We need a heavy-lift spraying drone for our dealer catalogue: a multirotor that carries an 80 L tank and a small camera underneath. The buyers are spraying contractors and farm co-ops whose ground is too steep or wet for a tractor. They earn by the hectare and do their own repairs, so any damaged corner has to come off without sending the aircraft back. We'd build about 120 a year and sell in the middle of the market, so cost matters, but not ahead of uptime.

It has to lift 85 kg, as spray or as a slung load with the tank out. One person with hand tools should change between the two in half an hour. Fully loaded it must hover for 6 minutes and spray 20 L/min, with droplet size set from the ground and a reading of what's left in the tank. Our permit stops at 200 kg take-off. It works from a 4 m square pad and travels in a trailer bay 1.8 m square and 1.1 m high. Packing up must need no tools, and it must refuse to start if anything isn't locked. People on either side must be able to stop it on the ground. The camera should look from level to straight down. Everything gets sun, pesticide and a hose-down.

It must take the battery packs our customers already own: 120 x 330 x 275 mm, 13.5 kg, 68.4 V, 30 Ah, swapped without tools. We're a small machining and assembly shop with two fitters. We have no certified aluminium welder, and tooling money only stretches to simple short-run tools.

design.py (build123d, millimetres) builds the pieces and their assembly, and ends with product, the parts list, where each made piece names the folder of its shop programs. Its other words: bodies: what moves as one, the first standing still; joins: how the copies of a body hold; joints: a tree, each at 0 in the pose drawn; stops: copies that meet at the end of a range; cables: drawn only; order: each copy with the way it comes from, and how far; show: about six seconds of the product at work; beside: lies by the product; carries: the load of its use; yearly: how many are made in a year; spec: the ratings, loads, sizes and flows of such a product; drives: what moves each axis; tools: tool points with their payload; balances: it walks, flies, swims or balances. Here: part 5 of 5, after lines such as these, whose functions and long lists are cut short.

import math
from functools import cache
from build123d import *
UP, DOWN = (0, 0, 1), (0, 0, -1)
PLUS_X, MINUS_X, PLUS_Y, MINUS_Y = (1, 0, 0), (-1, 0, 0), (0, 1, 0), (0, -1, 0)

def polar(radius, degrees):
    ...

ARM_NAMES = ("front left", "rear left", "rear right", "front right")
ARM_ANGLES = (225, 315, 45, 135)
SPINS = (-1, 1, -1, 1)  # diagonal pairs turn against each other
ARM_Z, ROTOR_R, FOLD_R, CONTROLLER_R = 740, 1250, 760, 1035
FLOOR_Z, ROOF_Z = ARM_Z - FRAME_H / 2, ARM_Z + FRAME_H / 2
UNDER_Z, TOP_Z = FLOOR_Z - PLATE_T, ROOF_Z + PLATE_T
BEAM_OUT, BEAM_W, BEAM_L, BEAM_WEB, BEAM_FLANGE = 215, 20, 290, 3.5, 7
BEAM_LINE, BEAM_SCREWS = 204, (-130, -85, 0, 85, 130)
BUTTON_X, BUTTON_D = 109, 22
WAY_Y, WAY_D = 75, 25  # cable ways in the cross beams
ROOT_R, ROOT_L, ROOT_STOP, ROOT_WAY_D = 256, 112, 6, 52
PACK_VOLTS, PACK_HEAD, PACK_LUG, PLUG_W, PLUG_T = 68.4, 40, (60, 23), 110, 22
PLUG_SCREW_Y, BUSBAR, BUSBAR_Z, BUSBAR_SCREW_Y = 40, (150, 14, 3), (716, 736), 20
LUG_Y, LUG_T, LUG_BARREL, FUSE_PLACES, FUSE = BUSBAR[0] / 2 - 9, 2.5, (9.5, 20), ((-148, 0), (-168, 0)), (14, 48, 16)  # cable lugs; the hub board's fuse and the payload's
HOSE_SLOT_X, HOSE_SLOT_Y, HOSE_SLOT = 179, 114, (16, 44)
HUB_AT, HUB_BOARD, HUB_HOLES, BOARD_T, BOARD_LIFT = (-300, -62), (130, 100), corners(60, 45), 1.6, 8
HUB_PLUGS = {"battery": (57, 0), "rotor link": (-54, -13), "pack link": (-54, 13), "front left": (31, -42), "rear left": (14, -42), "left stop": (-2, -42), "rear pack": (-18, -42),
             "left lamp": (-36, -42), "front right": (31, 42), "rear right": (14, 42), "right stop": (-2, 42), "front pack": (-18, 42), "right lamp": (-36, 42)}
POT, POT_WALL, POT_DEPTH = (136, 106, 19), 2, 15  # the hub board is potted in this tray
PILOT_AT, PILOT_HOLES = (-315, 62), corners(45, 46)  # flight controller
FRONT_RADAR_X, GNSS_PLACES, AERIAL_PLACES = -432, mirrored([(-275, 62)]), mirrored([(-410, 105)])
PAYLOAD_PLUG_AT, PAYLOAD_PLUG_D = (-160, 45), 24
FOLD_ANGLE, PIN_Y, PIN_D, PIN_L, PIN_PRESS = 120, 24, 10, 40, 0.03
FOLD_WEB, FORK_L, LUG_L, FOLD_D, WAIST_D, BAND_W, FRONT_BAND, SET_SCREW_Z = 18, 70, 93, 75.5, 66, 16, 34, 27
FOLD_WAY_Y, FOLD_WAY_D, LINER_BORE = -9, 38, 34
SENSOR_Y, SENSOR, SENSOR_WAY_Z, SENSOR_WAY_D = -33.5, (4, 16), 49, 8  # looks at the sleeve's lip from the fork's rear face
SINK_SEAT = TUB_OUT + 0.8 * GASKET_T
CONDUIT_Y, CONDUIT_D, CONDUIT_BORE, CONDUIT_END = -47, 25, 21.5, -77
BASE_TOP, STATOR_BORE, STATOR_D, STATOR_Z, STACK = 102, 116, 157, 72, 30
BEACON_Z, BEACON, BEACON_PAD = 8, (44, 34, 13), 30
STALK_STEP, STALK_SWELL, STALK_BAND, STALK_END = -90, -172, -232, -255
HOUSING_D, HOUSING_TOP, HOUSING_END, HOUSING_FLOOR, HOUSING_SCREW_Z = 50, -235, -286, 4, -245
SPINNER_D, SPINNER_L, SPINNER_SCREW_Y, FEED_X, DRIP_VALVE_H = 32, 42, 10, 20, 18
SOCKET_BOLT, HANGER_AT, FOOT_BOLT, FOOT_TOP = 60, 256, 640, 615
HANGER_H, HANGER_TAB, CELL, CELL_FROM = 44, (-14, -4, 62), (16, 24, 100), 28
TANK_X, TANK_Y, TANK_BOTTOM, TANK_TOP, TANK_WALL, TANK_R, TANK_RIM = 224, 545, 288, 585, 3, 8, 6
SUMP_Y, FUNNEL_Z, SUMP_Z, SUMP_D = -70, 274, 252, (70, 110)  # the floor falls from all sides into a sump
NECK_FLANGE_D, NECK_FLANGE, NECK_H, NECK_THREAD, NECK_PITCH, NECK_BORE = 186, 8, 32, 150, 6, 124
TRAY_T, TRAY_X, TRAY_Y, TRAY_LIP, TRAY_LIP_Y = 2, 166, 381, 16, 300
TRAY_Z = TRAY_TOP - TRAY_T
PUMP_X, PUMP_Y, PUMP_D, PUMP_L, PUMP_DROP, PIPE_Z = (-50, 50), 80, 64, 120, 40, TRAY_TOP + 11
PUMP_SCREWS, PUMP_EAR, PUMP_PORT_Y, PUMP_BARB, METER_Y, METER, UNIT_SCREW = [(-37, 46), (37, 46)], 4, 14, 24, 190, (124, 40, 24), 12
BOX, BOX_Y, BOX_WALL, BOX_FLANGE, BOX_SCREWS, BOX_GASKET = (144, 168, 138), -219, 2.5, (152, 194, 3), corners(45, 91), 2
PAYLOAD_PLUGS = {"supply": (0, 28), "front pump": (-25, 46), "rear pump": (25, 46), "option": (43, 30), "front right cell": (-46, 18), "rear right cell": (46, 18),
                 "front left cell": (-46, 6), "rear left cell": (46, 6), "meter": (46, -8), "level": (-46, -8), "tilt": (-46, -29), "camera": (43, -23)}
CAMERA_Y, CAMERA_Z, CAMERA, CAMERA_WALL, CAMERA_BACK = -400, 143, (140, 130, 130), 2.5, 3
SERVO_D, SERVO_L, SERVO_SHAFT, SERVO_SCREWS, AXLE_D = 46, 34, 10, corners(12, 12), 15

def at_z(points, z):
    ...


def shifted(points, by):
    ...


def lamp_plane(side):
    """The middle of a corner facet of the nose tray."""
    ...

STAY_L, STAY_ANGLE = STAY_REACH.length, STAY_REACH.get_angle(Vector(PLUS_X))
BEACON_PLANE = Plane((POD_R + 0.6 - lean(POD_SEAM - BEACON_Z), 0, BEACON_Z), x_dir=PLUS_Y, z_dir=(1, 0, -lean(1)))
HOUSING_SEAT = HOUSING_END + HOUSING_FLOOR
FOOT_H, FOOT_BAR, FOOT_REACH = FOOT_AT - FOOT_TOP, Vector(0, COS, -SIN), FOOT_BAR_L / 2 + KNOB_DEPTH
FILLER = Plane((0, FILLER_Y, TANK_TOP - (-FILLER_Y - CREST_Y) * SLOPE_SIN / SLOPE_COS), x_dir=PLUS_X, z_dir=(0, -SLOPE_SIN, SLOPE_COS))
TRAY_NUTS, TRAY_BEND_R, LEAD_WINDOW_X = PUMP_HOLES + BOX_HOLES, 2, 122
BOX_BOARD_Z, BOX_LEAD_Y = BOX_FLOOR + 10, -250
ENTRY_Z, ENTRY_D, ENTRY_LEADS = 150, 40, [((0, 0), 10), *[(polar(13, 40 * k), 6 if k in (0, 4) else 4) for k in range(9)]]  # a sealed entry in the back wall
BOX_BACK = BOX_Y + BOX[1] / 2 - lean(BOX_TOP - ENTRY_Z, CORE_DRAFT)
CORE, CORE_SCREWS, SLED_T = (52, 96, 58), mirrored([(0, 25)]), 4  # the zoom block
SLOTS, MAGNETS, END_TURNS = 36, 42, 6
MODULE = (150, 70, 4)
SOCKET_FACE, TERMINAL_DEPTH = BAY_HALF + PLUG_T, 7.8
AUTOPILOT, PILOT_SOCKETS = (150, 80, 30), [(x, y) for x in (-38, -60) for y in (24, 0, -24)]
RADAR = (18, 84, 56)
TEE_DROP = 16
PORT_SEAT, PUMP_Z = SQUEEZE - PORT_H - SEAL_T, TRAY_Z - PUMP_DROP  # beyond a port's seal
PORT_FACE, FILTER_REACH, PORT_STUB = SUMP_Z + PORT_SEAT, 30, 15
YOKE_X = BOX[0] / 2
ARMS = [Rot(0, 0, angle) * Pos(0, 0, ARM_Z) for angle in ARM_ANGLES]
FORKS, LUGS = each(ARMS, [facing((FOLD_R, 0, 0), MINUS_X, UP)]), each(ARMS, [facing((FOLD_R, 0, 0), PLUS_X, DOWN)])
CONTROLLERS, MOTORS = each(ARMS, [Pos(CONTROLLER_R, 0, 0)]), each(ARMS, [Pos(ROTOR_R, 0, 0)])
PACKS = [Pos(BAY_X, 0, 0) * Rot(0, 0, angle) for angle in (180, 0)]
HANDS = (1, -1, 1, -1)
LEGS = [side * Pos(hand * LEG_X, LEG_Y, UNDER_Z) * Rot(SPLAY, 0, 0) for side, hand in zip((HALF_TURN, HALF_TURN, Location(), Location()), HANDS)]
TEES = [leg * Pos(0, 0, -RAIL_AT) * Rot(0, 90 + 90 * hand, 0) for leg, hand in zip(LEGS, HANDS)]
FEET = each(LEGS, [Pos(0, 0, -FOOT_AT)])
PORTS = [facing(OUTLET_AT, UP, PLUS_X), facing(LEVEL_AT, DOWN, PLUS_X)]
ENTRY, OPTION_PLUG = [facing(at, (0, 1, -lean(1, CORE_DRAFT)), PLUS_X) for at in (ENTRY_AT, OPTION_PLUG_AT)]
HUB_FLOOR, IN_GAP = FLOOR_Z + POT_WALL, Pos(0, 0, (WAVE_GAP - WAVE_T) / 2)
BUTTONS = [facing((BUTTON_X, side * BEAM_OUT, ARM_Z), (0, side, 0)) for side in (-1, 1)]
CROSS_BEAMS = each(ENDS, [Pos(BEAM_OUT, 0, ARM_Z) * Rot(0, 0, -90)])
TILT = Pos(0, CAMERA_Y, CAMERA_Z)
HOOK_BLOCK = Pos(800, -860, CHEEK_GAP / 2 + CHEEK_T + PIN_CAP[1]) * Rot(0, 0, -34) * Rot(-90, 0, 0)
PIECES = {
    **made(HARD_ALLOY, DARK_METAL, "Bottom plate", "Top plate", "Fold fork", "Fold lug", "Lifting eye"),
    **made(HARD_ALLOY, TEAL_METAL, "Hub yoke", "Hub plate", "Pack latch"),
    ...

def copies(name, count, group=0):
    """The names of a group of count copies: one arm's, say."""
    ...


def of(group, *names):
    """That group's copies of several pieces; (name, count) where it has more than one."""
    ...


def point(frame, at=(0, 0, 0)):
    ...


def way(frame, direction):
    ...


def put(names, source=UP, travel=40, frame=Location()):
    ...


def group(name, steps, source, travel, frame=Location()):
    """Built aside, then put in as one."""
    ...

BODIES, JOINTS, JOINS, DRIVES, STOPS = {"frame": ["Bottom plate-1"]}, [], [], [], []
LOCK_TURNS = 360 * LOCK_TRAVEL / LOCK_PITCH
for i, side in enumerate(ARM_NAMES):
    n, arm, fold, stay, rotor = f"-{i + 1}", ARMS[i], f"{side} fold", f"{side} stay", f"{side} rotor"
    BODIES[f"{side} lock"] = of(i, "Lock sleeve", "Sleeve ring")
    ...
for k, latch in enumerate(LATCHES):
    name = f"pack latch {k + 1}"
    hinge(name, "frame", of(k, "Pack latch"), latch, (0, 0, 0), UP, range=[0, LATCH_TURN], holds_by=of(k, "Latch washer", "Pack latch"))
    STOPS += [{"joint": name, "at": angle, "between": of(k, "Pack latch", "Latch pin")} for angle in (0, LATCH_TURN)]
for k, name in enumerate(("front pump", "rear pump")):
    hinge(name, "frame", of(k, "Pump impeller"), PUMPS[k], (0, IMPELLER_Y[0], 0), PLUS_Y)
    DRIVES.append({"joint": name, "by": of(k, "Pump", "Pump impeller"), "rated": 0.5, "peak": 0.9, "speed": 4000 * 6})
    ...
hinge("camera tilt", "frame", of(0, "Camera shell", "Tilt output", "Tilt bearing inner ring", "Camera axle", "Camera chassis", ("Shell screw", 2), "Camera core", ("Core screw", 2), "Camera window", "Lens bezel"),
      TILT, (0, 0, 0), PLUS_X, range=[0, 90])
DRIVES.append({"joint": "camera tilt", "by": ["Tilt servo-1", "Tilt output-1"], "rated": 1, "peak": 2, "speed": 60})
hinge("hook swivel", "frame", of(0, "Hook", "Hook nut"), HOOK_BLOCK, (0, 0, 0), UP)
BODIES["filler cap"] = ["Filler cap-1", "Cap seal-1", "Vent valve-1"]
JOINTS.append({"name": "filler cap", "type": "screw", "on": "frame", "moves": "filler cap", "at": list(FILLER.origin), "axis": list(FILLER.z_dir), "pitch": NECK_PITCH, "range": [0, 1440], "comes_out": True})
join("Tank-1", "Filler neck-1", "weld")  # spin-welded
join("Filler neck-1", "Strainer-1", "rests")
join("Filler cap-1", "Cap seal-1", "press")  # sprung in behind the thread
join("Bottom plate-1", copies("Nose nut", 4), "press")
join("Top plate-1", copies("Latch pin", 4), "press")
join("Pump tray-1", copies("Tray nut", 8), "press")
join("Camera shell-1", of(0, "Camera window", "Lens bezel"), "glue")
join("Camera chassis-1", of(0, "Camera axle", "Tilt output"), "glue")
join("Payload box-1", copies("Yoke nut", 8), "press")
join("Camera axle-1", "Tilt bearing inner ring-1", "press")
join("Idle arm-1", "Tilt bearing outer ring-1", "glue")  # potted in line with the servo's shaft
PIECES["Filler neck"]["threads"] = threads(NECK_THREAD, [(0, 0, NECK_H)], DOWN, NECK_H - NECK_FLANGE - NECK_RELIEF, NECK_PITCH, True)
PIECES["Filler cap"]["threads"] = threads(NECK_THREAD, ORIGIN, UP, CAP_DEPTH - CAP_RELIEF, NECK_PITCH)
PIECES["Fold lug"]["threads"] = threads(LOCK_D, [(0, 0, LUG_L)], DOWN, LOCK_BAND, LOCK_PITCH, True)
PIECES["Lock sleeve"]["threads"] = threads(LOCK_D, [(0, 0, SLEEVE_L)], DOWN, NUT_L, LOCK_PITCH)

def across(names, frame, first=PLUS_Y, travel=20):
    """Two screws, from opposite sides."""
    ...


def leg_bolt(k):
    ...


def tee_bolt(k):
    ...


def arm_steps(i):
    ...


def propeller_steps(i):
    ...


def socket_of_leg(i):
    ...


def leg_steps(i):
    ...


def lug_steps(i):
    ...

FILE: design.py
def rail_steps(k):
    legs = (2 * k, 2 * k + 1)
    steps = [put(of(k, "Rail")), put([f"Rail saddle-{n}" for n in ((2, 4), (1, 3))[k]], UP, 45)]
    for i in legs:
        bolt, nut = tee_bolt(2 * i + 1)
        steps += [put(of(i, "Rail tee"), MINUS_X, 60, TEES[i]), bolt, put(of(i, "Lifting eye"), MINUS_Y, 15, TEES[i]), nut]
    return [*group(("left rail", "right rail")[k], steps, DOWN, 270, LEGS[2 * k]), *[step for i in legs for step in tee_bolt(2 * i)]]


def foot_steps(i):
    knobs = of(i, ("Foot knob", 2))
    return [*group(f"{ARM_NAMES[i]} foot", [put(of(i, "Foot")), put(of(i, "Foot bar"), DOWN, 20, FEET[i]), put(of(i, "Foot bolt"), DOWN, 55),
                                            {"put": of(i, "Foot nut"), "path": [[0, 0, 8], way(FEET[i], (0, 0, 60))]}, *across(knobs, FEET[i], tuple(FOOT_BAR), 22)], DOWN, 60, LEGS[i]), *leg_bolt(8 + i)]


def socket_steps(k):
    steps = [put(of(k, "Battery socket")), put(of(k, ("Busbar", 2)), PLUS_X, 10, PACKS[k]), put(of(k, ("Busbar screw", 4)), PLUS_X, 12, PACKS[k]),
             put(of(k, ("Cable lug", 4)), PLUS_X, 10, PACKS[k]), put(of(k, ("Terminal bolt", 4)), PLUS_X, 20, PACKS[k]), put(of(k, ("Link lug", 2)), MINUS_X, 14, PACKS[k]),
             put(of(k, ("Terminal nut", 4)), MINUS_X, 14, PACKS[k])]
    name = ("front socket", "rear socket")[k]
    return [{"group": name, "steps": steps}, {"put": ["@" + name], "path": [way(PACKS[k], (-10, 0, 0)), [0, 0, 85]]},
            {"put": of(k, "Terminal cover"), "path": [[0, 0, 3], way(PACKS[k], (-40, 0, 0)), [0, 0, 85]]}]


def guide_steps(k):
    return group(f"battery guide {k + 1}", [put(of(k, "Battery guide")), put(of(k, ("Guide nut", 3)), UP, 5)], UP, 85)


def beam_steps(k):
    side, cross = BUTTONS[k], CROSS_BEAMS[k]
    radar = [put("Radar-2", PLUS_X, 10), put(copies("Radar screw", 2), MINUS_X, 30)] if k else []
    return [*group(f"side beam {k + 1}", [put(of(k, "Side beam")), put(of(k, "Stop button"), UP, 18, side), put(of(k, "Button nut"), DOWN, 20, side)], UP, 10),
            *group(f"cross beam {k + 1}", [put(of(k, "Cross beam")), put(of(k, ("Grommet", 2)), PLUS_Y, 8, cross), *radar], UP, 10)]


CAMERA_STEPS = [put("Camera chassis-1"), put("Camera core-1"), put(copies("Core screw", 2), DOWN, 15), put("Camera shell-1", MINUS_Y, 165), put("Camera window-1", MINUS_Y, 8), put("Lens bezel-1", MINUS_Y, 8),
                put("Camera axle-1", PLUS_X, 18), put(copies("Shell screw", 2), DOWN, 12),
                *group("drive arm", [put("Drive arm-1"), put(["Tilt servo-1", "Tilt output-1"], PLUS_X, 40), put(copies("Servo screw", 4), MINUS_X, 12)], MINUS_X, 20),
                *group("idle arm", [put("Idle arm-1"), put(["Tilt bearing outer ring-1", "Tilt bearing inner ring-1"], MINUS_X, 10)], PLUS_X, 12)]
TRAY_STEPS = [put("Pump tray-1"), put(copies("Tray nut", 8), UP, 5), put("Flow meter-1", UP, 10), put(copies("Unit screw", 2), DOWN, 10), put("Camera mount-1", DOWN, 10), put(copies("Unit screw", 2, 1), UP, 10)]
BOX_STEPS = [put("Payload box-1"), put("Payload board-1", UP, 135), put(copies("Payload board screw", 4), UP, 135), put(copies("Yoke nut", 4), PLUS_X, 8), put(copies("Yoke nut", 4, 1), MINUS_X, 8),
             put("Cable entry-1", PLUS_Y, 8), put("Option socket-1", UP, 12, OPTION_PLUG), put("Option socket nut-1", DOWN, 10, OPTION_PLUG), *across(copies("Lead grommet", 2), Location(), MINUS_X, 8),
             *group("camera", CAMERA_STEPS, MINUS_Y, 100), put(copies("Yoke screw", 4), MINUS_X, 25), put(copies("Yoke screw", 4, 1), PLUS_X, 25), put("Box gasket-1", UP, 5)]  # plugged up while open
TANK_STEPS = [put("Tank-1"), put("Filler neck-1", UP, 10, FILLER.location), put("Tank port-1", DOWN, 8), put("Tank port-2", UP, 8), put("Port seal-2", UP, 5), put("Level sensor-1", UP, 230)]
TANK_WAY = [[0, -100, 0], [0, 0, 38], [0, -265, 0], [0, 0, -36], [0, -650, 0]]  # out, up so that the sump clears the rail, and down again so that the far tower clears the fairing
HOOK_STEPS = [put("Swivel block-1"), put("Hook-1", DOWN, 55, HOOK_BLOCK), put("Thrust washer-1", UP, 25, HOOK_BLOCK), put("Hook nut-1", UP, 25, HOOK_BLOCK),
              put("Hook cheek-1", MINUS_Y, 8, HOOK_BLOCK), put(copies("Hook pin", 2), PLUS_Y, 8, HOOK_BLOCK), put("Hook cheek-2", PLUS_Y, 8, HOOK_BLOCK),
              *[put(copies(name, 2, k), (0, side, 0), 25, HOOK_BLOCK) for k, side in enumerate((-1, 1)) for name in ("Pin cap", "Cap screw")]]
ORDER = [
    put("Bottom plate-1"), put(of(0, ("Nose nut", 4), ("Hose grommet", 4)), UP, 8), put(of(0, ("Root block", 4), ("Nose rib", 2)), UP, 10), *beam_steps(0), *beam_steps(1), put(of(0, ("Lower beam screw", 14), ("Lower root screw", 8)), DOWN, 16),
    *socket_steps(0), *socket_steps(1), *[step for k in (0, 1) for step in guide_steps(k)], put(of(0, ("Socket screw", 4), ("Cover screw", 4), ("Guide screw", 6)), DOWN, 18),
    put("Payload socket-1", DOWN, 18), put("Payload socket nut-1", UP, 18),
    put(of(0, "Hub tray", "Flight controller", "Radar", ("Radio antenna", 2), "Feed fuse", "Payload fuse"), UP, 10), put(copies("Board spacer", 4), UP, 20), put(of(0, ("Spacer screw", 4), ("Shelf screw", 10)), DOWN, 12),
    put("Hub board-1", UP, 12), put(copies("Hub board screw", 4), UP, 10), {"put": ["Potting-1"], "in_place": "poured"},
    *group("roof", [put("Top plate-1"), put(of(0, ("Hood post", 4), ("RTK antenna", 2), ("Latch pin", 4)), UP, 15), put(of(0, ("Post screw", 4), ("Antenna nut", 2)), DOWN, 12)], UP, 20),
    put(of(0, ("Upper beam screw", 18), ("Upper root screw", 24), ("Deck catch", 4)), UP, 16),
    put([f"{side} {end} fairing-1" for side in ("Left", "Right") for end in ("front", "rear")], DOWN, 100), put(copies("Hose tee", 2), DOWN, 10), put(copies("Fairing screw", 12), DOWN, 65),
    *[step for i in range(4) for step in socket_of_leg(i) + arm_steps(i) + leg_steps(i)],
    *group("nose", [put("Nose tray-1"), *[put(of(k, "Headlamp"), UP, 10, lamp_plane(side).location) for k, side in enumerate((-1, 1))]], DOWN, 100), put(copies("Nose screw", 4), DOWN, 10),
    put("Hood-1", UP, 65), put(copies("Hood washer", 4), UP, 5), put(copies("Hood screw", 4), UP, 12),
    *rail_steps(0), *rail_steps(1), *[step for i in range(4) for step in foot_steps(i)], *group("pump tray", TRAY_STEPS, DOWN, 120), put(copies("Saddle screw", 16), DOWN, 18),
    *[put(of(k, "Pump", "Pump impeller"), DOWN, 35) for k in (0, 1)], put(copies("Pump screw", 4), DOWN, 12), *group("payload box", BOX_STEPS, DOWN, 60), put(copies("Box screw", 4), DOWN, 12),
    {"group": "tank", "steps": TANK_STEPS}, {"put": ["@tank"], "path": TANK_WAY}, *[step for i in range(4) for step in lug_steps(i)], put("Port seal-1", DOWN, 45), put("Outlet filter-1", DOWN, 50),
    put("Strainer-1", UP, 115, FILLER.location), *group("cap", [put("Filler cap-1"), put("Cap seal-1", DOWN, 25, FILLER.location), put("Vent valve-1", UP, 20, FILLER.location)], UP, 25, FILLER.location),
    *[step for i in range(4) for step in propeller_steps(i)],
    put(copies("Battery", 2), UP, 290), *[put(copies(name, 4), UP, 12) for name in ("Pack latch", "Latch washer", "Latch pivot")],
    *group("deck", [put("Deck-1"), put(copies("Battery pad", 4), DOWN, 15), put(copies("Deck stud", 4), UP, 12), put(copies("Stud retainer", 4), DOWN, 15)], UP, 20),
    *group("hook block", HOOK_STEPS, UP, 20), put(copies("Option camera", 2), UP, 20),
]

# 68.4 V, 350 A in the hover and 880 A peak: two packs, each on its socket and busbars. A 25 mm2 pair runs down each arm to its controller (90 A, 220 A peak).
#     A 16 mm2 link in each side beam joins like poles. From the front busbars, the feed fuse passes 0.6 A to the hub board, and the payload fuse 8 A to the payload socket.
# 12 V, 40 W, from the hub board's first converter: only the flight controller and its two radars, 21 W.
# 12 V, 40 W, from its second converter: the headlamps, 16 W, each behind a fuse, and the flight controller's standby input; 37 W if the first one fails.
# 12 V, 40 W, and 3.3 V, 0.1 A, from the payload board: flow meter, tilt servo, camera and an option camera, 21 W; load cells and level sensor.
# Rotor: three 10 mm2 phase wires from its controller. Atomiser, position lamp and lock switch: a lead each from the same controller, which makes their 12 V.
#     The flight controller arms the rotors only with all four sleeves home.
# Signals: one CAN bus runs in and out of each arm in turn, with 120 ohm at both ends and a PWM wire to each controller as a standby. The packs have a bus of their own,
# and so has the payload.
# Pumps: own drivers, with 68.4 V and CAN from the payload board. Load cells: its bridge amplifier.
# Start and stop: a pack is switched on by its own button, and stays on while its stop loop is closed. Each pack feeds its own loop, through two signal pins and one contact of each stop button,
#     so either button cuts every drive on the ground. In flight the packs ignore the loops, and the pilot's kill switch stops the rotors and opens the packs over CAN, from outside the rotors' reach.
#     On the ground two radio stop buttons, one on each side, do the same, and the rotors turn there only while both are heard.

CABLES, HUB_TOP = [], HUB_FLOOR + POT_DEPTH
RED, JACKET, HOSE = "#b3261e plastic", "black rubber", "#0e3640 plastic"
POWER_D, LINK_D, PHASE_D, SIGNAL_D, LEAD_D, THIN_D, ARM_HOSE_D, MAIN_HOSE_D, SUCTION_D, BEND = 10, 8, 7, 5, 4, 3, 9, 16, 25, 3.2


def cable(d, finish, *stretches):
    """stretches: (body, corners). The cable runs straight between the corners, and round each in an arc of BEND diameters."""
    route = [(body, Vector(at)) for body, places in stretches for at in places]
    ways = [(b - a).normalized() for (_, a), (_, b) in zip(route, route[1:])]
    through = [(*route[0], ways[0])]
    for (_, last), (body, at), (_, following), before, after in zip(route, route[1:], route[2:], ways, ways[1:]):
        half = math.radians(before.get_angle(after)) / 2
        cut = BEND * d * math.tan(half)
        if cut < 1.5 or min((at - last).length, (following - at).length) < 2 * cut + 2 and half < 0.32:  # close, gentle corners are already a curve
            through.append((body, at, (before + after).normalized()))
            continue
        middle = at + (after - before).normalized() * BEND * d * (1 / math.cos(half) - 1)
        through += [(body, at - before * cut, before), *[(body, middle, (before + after).normalized())] * (half > 0.45), (body, at + after * cut, after)]
    through.append((*route[-1], ways[-1]))
    through[1:-1] = [this for last, this in zip(through, through[1:-1]) if (this[1] - last[1]).dot(last[2]) > 0.5]  # two bends that meet share a point
    CABLES.append({"d": d, "finish": finish, "through": [[body, [round(v, 2) for v in at], [round(v, 4) for v in heading]] for body, at, heading in through]})


def fixed(d, *places, finish=JACKET):
    cable(d, finish, ("frame", places))


def on(frame, *places):
    return [point(frame, at) for at in places]


def to_nose(side, slot):
    """From the front bay through one of six places in a grommet."""
    y, z = shifted([polar(6.5, 60 * slot)], (side * WAY_Y, ARM_Z))[0]
    return [(-186, y, z), (-224, y, z)]


def to_hub(plug, side, slot, aside=0):
    """On from there, and down on a plug of the hub board."""
    (x, y), way_in = shifted([HUB_PLUGS[plug]], HUB_AT)[0], to_nose(side, slot)
    return [*way_in, (x, y + aside, way_in[0][2] + 6 * (side > 0)), (x, y + aside, HUB_TOP)]


def through_fold(i, entry, lane, beyond):
    """Along the arm, as (sideways, up): in at the root, through the fold's way, and on. The loom lies in a helix in the inner tube: 120 of slack, of which the outermost cable takes 81 in folding."""
    start, lead, radius, steps = ROOT_R + 46, 96, 14.5, 27
    helix = [(start + lead * k / 8, *shifted([polar(radius, 180 + 45 * (k - steps))], (lane[0] - FOLD_WAY_Y, lane[1]))[0]) for k in range(steps + 1)]
    return (on(ARMS[i], (ROOT_R + 8, *entry), *helix, (FOLD_R - 112, *lane)), on(ARMS[i], (FOLD_R + 110, *lane), (FOLD_R + 130, *lane), (CONTROLLER_R - 75, *beyond)))


MOUTH_R, TERMINAL_Y, BUSBAR_END = ROOT_R - 6, 8 - SINK_SEAT, LUG_Y + LUG_BARREL[1]
BUS_X = [point(pack, (SOCKET_FACE + BUSBAR[2], 0, 0))[0] + end * POWER_D / 2 for pack, end in zip(PACKS, (-1, 1))]
CHANNEL_Y, MOUTH = BEAM_LINE - 8, MOUTH_R / math.sqrt(2)
for i, side in enumerate(ARM_NAMES):
    fold, arm, box, motor = f"{side} fold", ARMS[i], CONTROLLERS[i], MOTORS[i]
    sx, sy = (math.copysign(1, v) for v in polar(1, ARM_ANGLES[i]))
    bus = BUS_X[sx > 0]
    for finish, z, up, lane, pole in ((RED, BUSBAR_Z[1], 5, (-14.5, 6), 1), (JACKET, BUSBAR_Z[0], -6, (-14.5, -6), -1)):
        inner, outer = through_fold(i, (0, up), lane, (8, 5.2 * pole))
        start = [(bus, sy * (BUSBAR_END + 14), z), (MOUTH, sy * 135, ARM_Z + up), (MOUTH, sy * MOUTH, ARM_Z + up)] if sx > 0 else [(bus, sy * -bus, ARM_Z + up)]
        cable(POWER_D, finish, ("frame", [(bus, sy * BUSBAR_END, z), *start, *inner]), (fold, outer + on(box, (-22, 8, 5.2 * pole), (8, TERMINAL_Y, 5.2 * pole))))

    entry = (18 * sx * sy, 12) if sx > 0 else (0, 16)
    inner, outer = through_fold(i, entry, (-4, 7), (8, 15))
    start = [(-150, sy * 125, 764), (-120, sy * CHANNEL_Y, 758), (146, sy * CHANNEL_Y, ARM_Z + 12)] if sx > 0 else [(-MOUTH + 14, sy * 118, ARM_Z + 16)]
    cable(SIGNAL_D, JACKET, ("frame", [*to_hub(side, sy, 1 if (sx > 0) == (sy < 0) else 2)[::-1], *start, *on(arm, (MOUTH_R, *entry)), *inner]), (fold, outer + on(box, (3, 8, 12), (3, -26, 10.5), (3, TERMINAL_Y, 12))))

    inner, outer = through_fold(i, (0, -17), (-3, -6.5), (12, -16))
    tee, low = sx * (BEAM_LINE + 30), UNDER_Z - TEE_DROP
    cable(ARM_HOSE_D, HOSE, ("frame", [(tee, sy * 28, low), (tee, sy * 52, low), (sx * HOSE_SLOT_X, sy * 82, low - 3), (sx * MOUTH, sy * 152, ARM_Z - 17), (sx * MOUTH, sy * MOUTH, ARM_Z - 17), *inner]),
          (fold, outer + on(box, (30, 12, -16)) + on(motor, (-90, 0, 10), (0, 0, 10), (0, 0, STALK_STEP), (4, 0, STALK_SWELL + 5), (FEED_X, 0, STALK_BAND + 20), (FEED_X, 0, HOUSING_TOP + DRIP_VALVE_H))))

    slack = on(FORKS[i], (0, SENSOR_Y, FORK_L - SENSOR[1]), (0, SENSOR_Y + 1, SENSOR_WAY_Z + 1), (0, -22, SENSOR_WAY_Z - 2), (0, 2, SENSOR_WAY_Z - 2), (0, 20, 80), (0, 22, 130), (0, 2, 130), (0, 2, 108))
    cable(THIN_D, JACKET, ("frame", slack), (fold, on(arm, (FOLD_R + 110, 2, 0), (FOLD_R + 130, 2, 0)) + on(box, (-40, -8, -20), (3, -8, -12), (3, -26, -10.5), (3, TERMINAL_Y, -12))))
    phase_terminal = CONTROLLER_R - ROTOR_R + MODULE[0] / 2 - 1
    for off, z, angle in ((-2, 6.2, 220), (-6.6, 0, 231), (-2, -6.2, 241)):
        under = polar((STATOR_BORE + STATOR_D) / 4, angle)
        cable(PHASE_D, JACKET, (fold, on(motor, (phase_terminal, CONDUIT_Y + off, z), (CONDUIT_END - 3, CONDUIT_Y + off, z), (*under, z), (*under, STATOR_Z - END_TURNS))))
    cable(SIGNAL_D, JACKET, (fold, on(motor, (phase_terminal, CONDUIT_Y + 6, -3), (-68, CONDUIT_Y + 6, -3), (-44, -44, -32), (-4, -42, -32), (-4, -9, -32), (-6, -6, STALK_STEP - 30), (-6, 0, HOUSING_SEAT + SPINNER_L))))
    cable(THIN_D, JACKET, (fold, on(motor, (phase_terminal, CONDUIT_Y + 6, 3), (-66, CONDUIT_Y + 6, 3), (-70, -24, 38), (-68, 30, 38), (-30, 68, 22), (50, 58, 8), (72, 0, BEACON_Z)) + on(motor * BEACON_PLANE.location, (0, 0, -6))))

LINK_X = [point(pack, (SOCKET_FACE - POWER_D / 2, 0, 0))[0] for pack in PACKS]
for side, finish, z, knee in ((-1, RED, BUSBAR_Z[1], 144), (1, JACKET, BUSBAR_Z[0], 116)):
    high = ROOF_Z - 12
    fixed(LINK_D, (LINK_X[0], side * BUSBAR_END, z), (LINK_X[0], side * 110, z), (LINK_X[0], side * 160, high), (LINK_X[0], side * 202, high), (148, side * 202, high), (174, side * 176, high),
          (174, side * knee, high), (174, side * 112, z), (LINK_X[1], side * BUSBAR_END, z), finish=finish)
    name = "left" if side < 0 else "right"
    fixed(LEAD_D, (BUTTON_X - BUTTON_D / 2, side * BEAM_LINE, ARM_Z), (-60, side * BEAM_LINE, ARM_Z), (-118, side * BEAM_LINE, FLOOR_Z + 16), (-146, side * 110, FLOOR_Z + 12), *to_hub(f"{name} stop", side, 4 if side < 0 else 5))
    lamp_back, plug = lamp_plane(side).location, shifted([HUB_PLUGS[f"{name} lamp"]], HUB_AT)[0]
    fixed(LEAD_D, *on(lamp_back, (0, 0, -6), (0, 0, -45)), (-392, side * 108, 764), (*plug, 764), (*plug, HUB_TOP))
    jack_x, jack_z = PILOT_AT[0] - AUTOPILOT[0] / 2 - 10, FLOOR_Z + 12
    rtk_y, radio_y = PILOT_AT[1] + (6 if side > 0 else -18), PILOT_AT[1] + (18 if side > 0 else -30)
    antenna, aerial = GNSS_PLACES[side < 0], AERIAL_PLACES[side < 0]
    fixed(THIN_D, (*antenna, TOP_Z - 12), (*antenna, TOP_Z - 24), (jack_x - 12, rtk_y, TOP_Z - 24), (jack_x - 12, rtk_y, jack_z), (jack_x, rtk_y, jack_z))
    loop = [(aerial[0] - 11, aerial[1], FLOOR_Z + 5), (aerial[0] - 26, aerial[1], FLOOR_Z + 5), (aerial[0] - 26, radio_y, jack_z)] if side > 0 else [(aerial[0], aerial[1] + 11, FLOOR_Z + 5), (jack_x - 14, radio_y, jack_z)]
    fixed(THIN_D, *loop, (jack_x, radio_y, jack_z))
FEED_IN, FEED_OUT, PAYLOAD_OUT, PAYLOAD_IN = [(x, side * BUSBAR_SCREW_Y, FLOOR_Z + FUSE[2]) for x, _ in FUSE_PLACES for side in (1, -1)]
PAYLOAD_PINS = at_z(shifted([polar(6, angle) for angle in (240, 0, 120)], PAYLOAD_PLUG_AT), UNDER_Z + 16)
fixed(LEAD_D, (BUS_X[0] + 2, BUSBAR_SCREW_Y, BUSBAR_Z[1]), (*FEED_IN[:2], BUSBAR_Z[1]), FEED_IN, finish=RED)
fixed(LEAD_D, FEED_OUT, (*FEED_OUT[:2], ARM_Z), (-158, -66, ARM_Z), *to_hub("battery", -1, 0, 2), finish=RED)
fixed(LEAD_D, (BUS_X[0] + 2, -BUSBAR_SCREW_Y, BUSBAR_Z[0]), (-130, -BUSBAR_SCREW_Y, BUSBAR_Z[0]), (-140, -66, 724), *to_hub("battery", -1, 5, -2))
fixed(LEAD_D, (BUS_X[0] + 2, -BUSBAR_SCREW_Y, BUSBAR_Z[1]), (-124, -BUSBAR_SCREW_Y, BUSBAR_Z[1]), (-148, -8, 746), (*PAYLOAD_IN[:2], 746), PAYLOAD_IN, finish=RED)
fixed(LEAD_D, PAYLOAD_OUT, (*PAYLOAD_OUT[:2], 760), (*PAYLOAD_PINS[0][:2], 760), PAYLOAD_PINS[0], finish=RED)
fixed(LEAD_D, (BUS_X[0] + 2, BUSBAR_SCREW_Y, BUSBAR_Z[0]), (-124, BUSBAR_SCREW_Y, BUSBAR_Z[0]), (-130, 45, 734), (*PAYLOAD_PINS[1][:2], 734), PAYLOAD_PINS[1])
SOCKET_X = [point(pack, (SOCKET_FACE - 6, 0, 0))[0] for pack in PACKS]
fixed(LEAD_D, (SOCKET_X[0], PLUG_W / 2, FLOOR_Z + 4), (SOCKET_X[0], 85, FLOOR_Z + 4), (-140, 85, FLOOR_Z + 4), *to_hub("front pack", 1, 4))
fixed(LEAD_D, (SOCKET_X[1], -PLUG_W / 2, FLOOR_Z + 4), (SOCKET_X[1], -78, FLOOR_Z + 4), (200, -105, FLOOR_Z + 11), (203, -142, FLOOR_Z + 11), (150, -198, FLOOR_Z + 11), (-124, -198, FLOOR_Z + 11),
      (-154, -112, FLOOR_Z + 7), *to_hub("rear pack", -1, 3))
PILOT_PLUGS = [(PILOT_AT[0] - x, PILOT_AT[1] - y, FLOOR_Z + AUTOPILOT[2]) for x, y in PILOT_SOCKETS]
fixed(SIGNAL_D, PAYLOAD_PINS[2], (*PAYLOAD_PINS[2][:2], ARM_Z), *to_nose(1, 3), (*PILOT_PLUGS[4][:2], FLOOR_Z + 60), PILOT_PLUGS[4])
for name, plug, z in (("rotor link", PILOT_PLUGS[3], 772), ("pack link", PILOT_PLUGS[0], 764)):
    link = shifted([HUB_PLUGS[name]], HUB_AT)[0]
    fixed(PHASE_D, plug, (*plug[:2], z), (*link, z), (*link, HUB_TOP))
fixed(LEAD_D, (FRONT_RADAR_X + RADAR[0] / 2, 0, FLOOR_Z + 46), (-380, 0, FLOOR_Z + 46), (*PILOT_PLUGS[1][:2], FLOOR_Z + 48), PILOT_PLUGS[1])
fixed(LEAD_D, (BEAM_OUT + 14, RADAR[1] / 2, ARM_Z + 6), (BEAM_OUT + 14, WAY_Y, ARM_Z + 6), (202, WAY_Y, ARM_Z + 6), (204, 142, FLOOR_Z + 11), (150, 198, FLOOR_Z + 11), (-124, 198, FLOOR_Z + 11),
      (-154, 112, FLOOR_Z + 7), *to_nose(1, 0), (*PILOT_PLUGS[5][:2], FLOOR_Z + 50), PILOT_PLUGS[5])

# Under the tank
LOOM_Z, FACE_X = TRAY_Z + TRAY_LIP + 3, TANK_X + 13


def on_board(plug):
    return (*shifted([PAYLOAD_PLUGS[plug]], (0, BOX_Y))[0], BOX_BOARD_Z + BOARD_T + 1)


def to_box(plug, place, start):
    """From a start below the tray into one of the entry's holes, and on a plug of the payload board."""
    (x, _, z), end = point(ENTRY, (*ENTRY_LEADS[place][0], 0)), on_board(plug)
    return [(*start, z), (x, start[1], z), (x, BOX_BACK - 14, z), (*end[:2], z), end]


def down_to_box(plug, place, side, y):
    """Over the tray's lip, and down through its window."""
    return [(side * LEAD_WINDOW_X, y, LOOM_Z), *to_box(plug, place, (side * LEAD_WINDOW_X, y))]


fixed(POWER_D, (*PAYLOAD_PLUG_AT, UNDER_Z - 13), (*PAYLOAD_PLUG_AT, 625), (-FACE_X, -45, 575), (-FACE_X, -45, LOOM_Z + 4), (-LEAD_WINDOW_X, -45, LOOM_Z + 4), *to_box("supply", 0, (-LEAD_WINDOW_X, -45)))
for i, (side, hand) in enumerate(zip(ARM_NAMES, HANDS)):
    sx, sy = (math.copysign(1, v) for v in polar(1, ARM_ANGLES[i]))
    fixed(LEAD_D, *on(LEGS[i], *[(hand * 4, -45, -HANGER_AT - CELL[1] / 2 - drop) for drop in (0, 30)]), (sx * (FACE_X - 4), sy * 275, 330), (sx * (FACE_X - 4), sy * 275, LOOM_Z),
          *down_to_box(f"{side} cell", (6, 4, 2, 8)[i], sx, -45 + sy * 18))
for k, (x, name) in enumerate(zip(PUMP_X, ("front", "rear"))):
    end = 2 * k - 1
    fixed(SUCTION_D, (x, SUMP_Y + FILTER_REACH, PUMP_Z), (x, PUMP_Y - 20, PUMP_Z), finish=HOSE)  # 100 of soft hose: it follows the tank's floor, and leaves the weighing free
    fixed(MAIN_HOSE_D, (x, PUMP_Y + PUMP_PORT_Y + PUMP_BARB, PIPE_Z), (x, METER_Y - 32, PIPE_Z), finish=HOSE)
    tee = end * (BEAM_LINE + 30)
    fixed(MAIN_HOSE_D, (x, METER_Y + 32, PIPE_Z), (x, 280, PIPE_Z + 2), (end * 190, 280, 264), (end * (FACE_X + 2), 150, 266), (end * FACE_X, 0, 520), (tee, 0, 600), (tee, 0, UNDER_Z - TEE_DROP - 28), finish=HOSE)
    back = PUMP_Y + PUMP_L - 15
    fixed(6, (x + end * (PUMP_D / 2 - 6), back, PUMP_Z), (x + end * 52, back, PUMP_Z), (x + end * 52, 40, ENTRY_Z + 10), *to_box(f"{name} pump", (5, 1)[k], (x + end * 52, -92)))
fixed(LEAD_D, (-METER[0] / 2, METER_Y, PIPE_Z), (-LEAD_WINDOW_X + 12, METER_Y, PIPE_Z), *down_to_box("meter", 7, -1, -10))
LEVEL_HEAD = point(PORTS[1], (19, 0, PORT_SEAT - 16))
fixed(LEAD_D, LEVEL_HEAD, (FACE_X - 4, *LEVEL_HEAD[1:]), (FACE_X - 4, -45, 440), (FACE_X - 4, -45, LOOM_Z), *down_to_box("level", 3, 1, -45))
fixed(LEAD_D, *on(OPTION_PLUG, (0, 0, -10)), (*on_board("option")[:2], ENTRY_Z), on_board("option"))
GROOVE_X = YOKE_X + 4
fixed(LEAD_D, (-GROOVE_X, CAMERA_Y + SERVO_D / 2, CAMERA_Z), (-GROOVE_X, BOX_LEAD_Y + 2, CAMERA_Z), (*on_board("tilt")[:2], CAMERA_Z), on_board("tilt"))
cable(LEAD_D, JACKET, ("camera tilt", on(TILT, (CORE[0] / 2, 0, 0), (CORE[0] / 2 + 12, 0, 0))),
      ("frame", [*on(TILT, (94, 0, 0), (94, 20, 0), (GROOVE_X, 35, 0)), (GROOVE_X, BOX_LEAD_Y + 2, CAMERA_Z), (*on_board("camera")[:2], CAMERA_Z), on_board("camera")]))


def all_arms(joint, value):
    return {f"{side} {joint}": value for side in ARM_NAMES}


def running(turns):
    return {**{f"{side} rotor": 360 * turns * spin for side, spin in zip(ARM_NAMES, SPINS)}, **all_arms("atomiser", 720 * turns), "front pump": 540 * turns, "rear pump": 540 * turns}


STOWED = {f"{side} blade {k + 1}": 85 * back * (1 - 2 * k) for side, back in zip(ARM_NAMES, (-1, 1, 1, -1)) for k in (0, 1)}  # both blades laid back along their arm
product = {
    "name": "Heavy-lift modular farm drone, 80 L",
    "yearly": 120,
    "pieces": PIECES, "bodies": BODIES, "joins": JOINS, "joints": JOINTS, "stops": STOPS, "drives": DRIVES, "cables": CABLES, "order": ORDER,
    "balances": True,
    "beside": [*copies("Option camera", 2), "Hook-1"],
    "tools": [{"on": "Tank-1", "at": [0, 0, 400], "payload_kg": 85}],
    "carries": [{"on": ["Tank-1"], "newtons": 834}],
    "show": [{"move": {**running(4), "camera tilt": 80}, "seconds": 2.5, "steady": True}, {"move": {**running(6), "camera tilt": 0}, "seconds": 1.5},
             {"move": {**all_arms("lock", LOCK_TURNS), **STOWED}, "seconds": 1}, {"move": all_arms("fold", FOLD_ANGLE), "seconds": 1.5}, {"move": all_arms("stay", STAY_ANGLE), "seconds": 0.5},
             {"move": all_arms("stay", 0), "seconds": 0.5}, {"move": all_arms("fold", 0), "seconds": 1}, {"move": {**all_arms("lock", 0), **dict.fromkeys(STOWED, 0)}, "seconds": 1}],
    "spec": {"grams": 86000, "volts": PACK_VOLTS, "watts": 24000, "loads": [{"on": "Motor base-1", "newtons": 800, "way": list(UP)}],  # one rotor's full thrust, and a gust
             "flows": [{"of": "water", "bar": 0.03, "in": point(FILLER.location, (0, 0, NECK_FLANGE)), "out": point(PORTS[0], (0, 0, PORT_SEAT + 6)), "bore": 15}]},
}
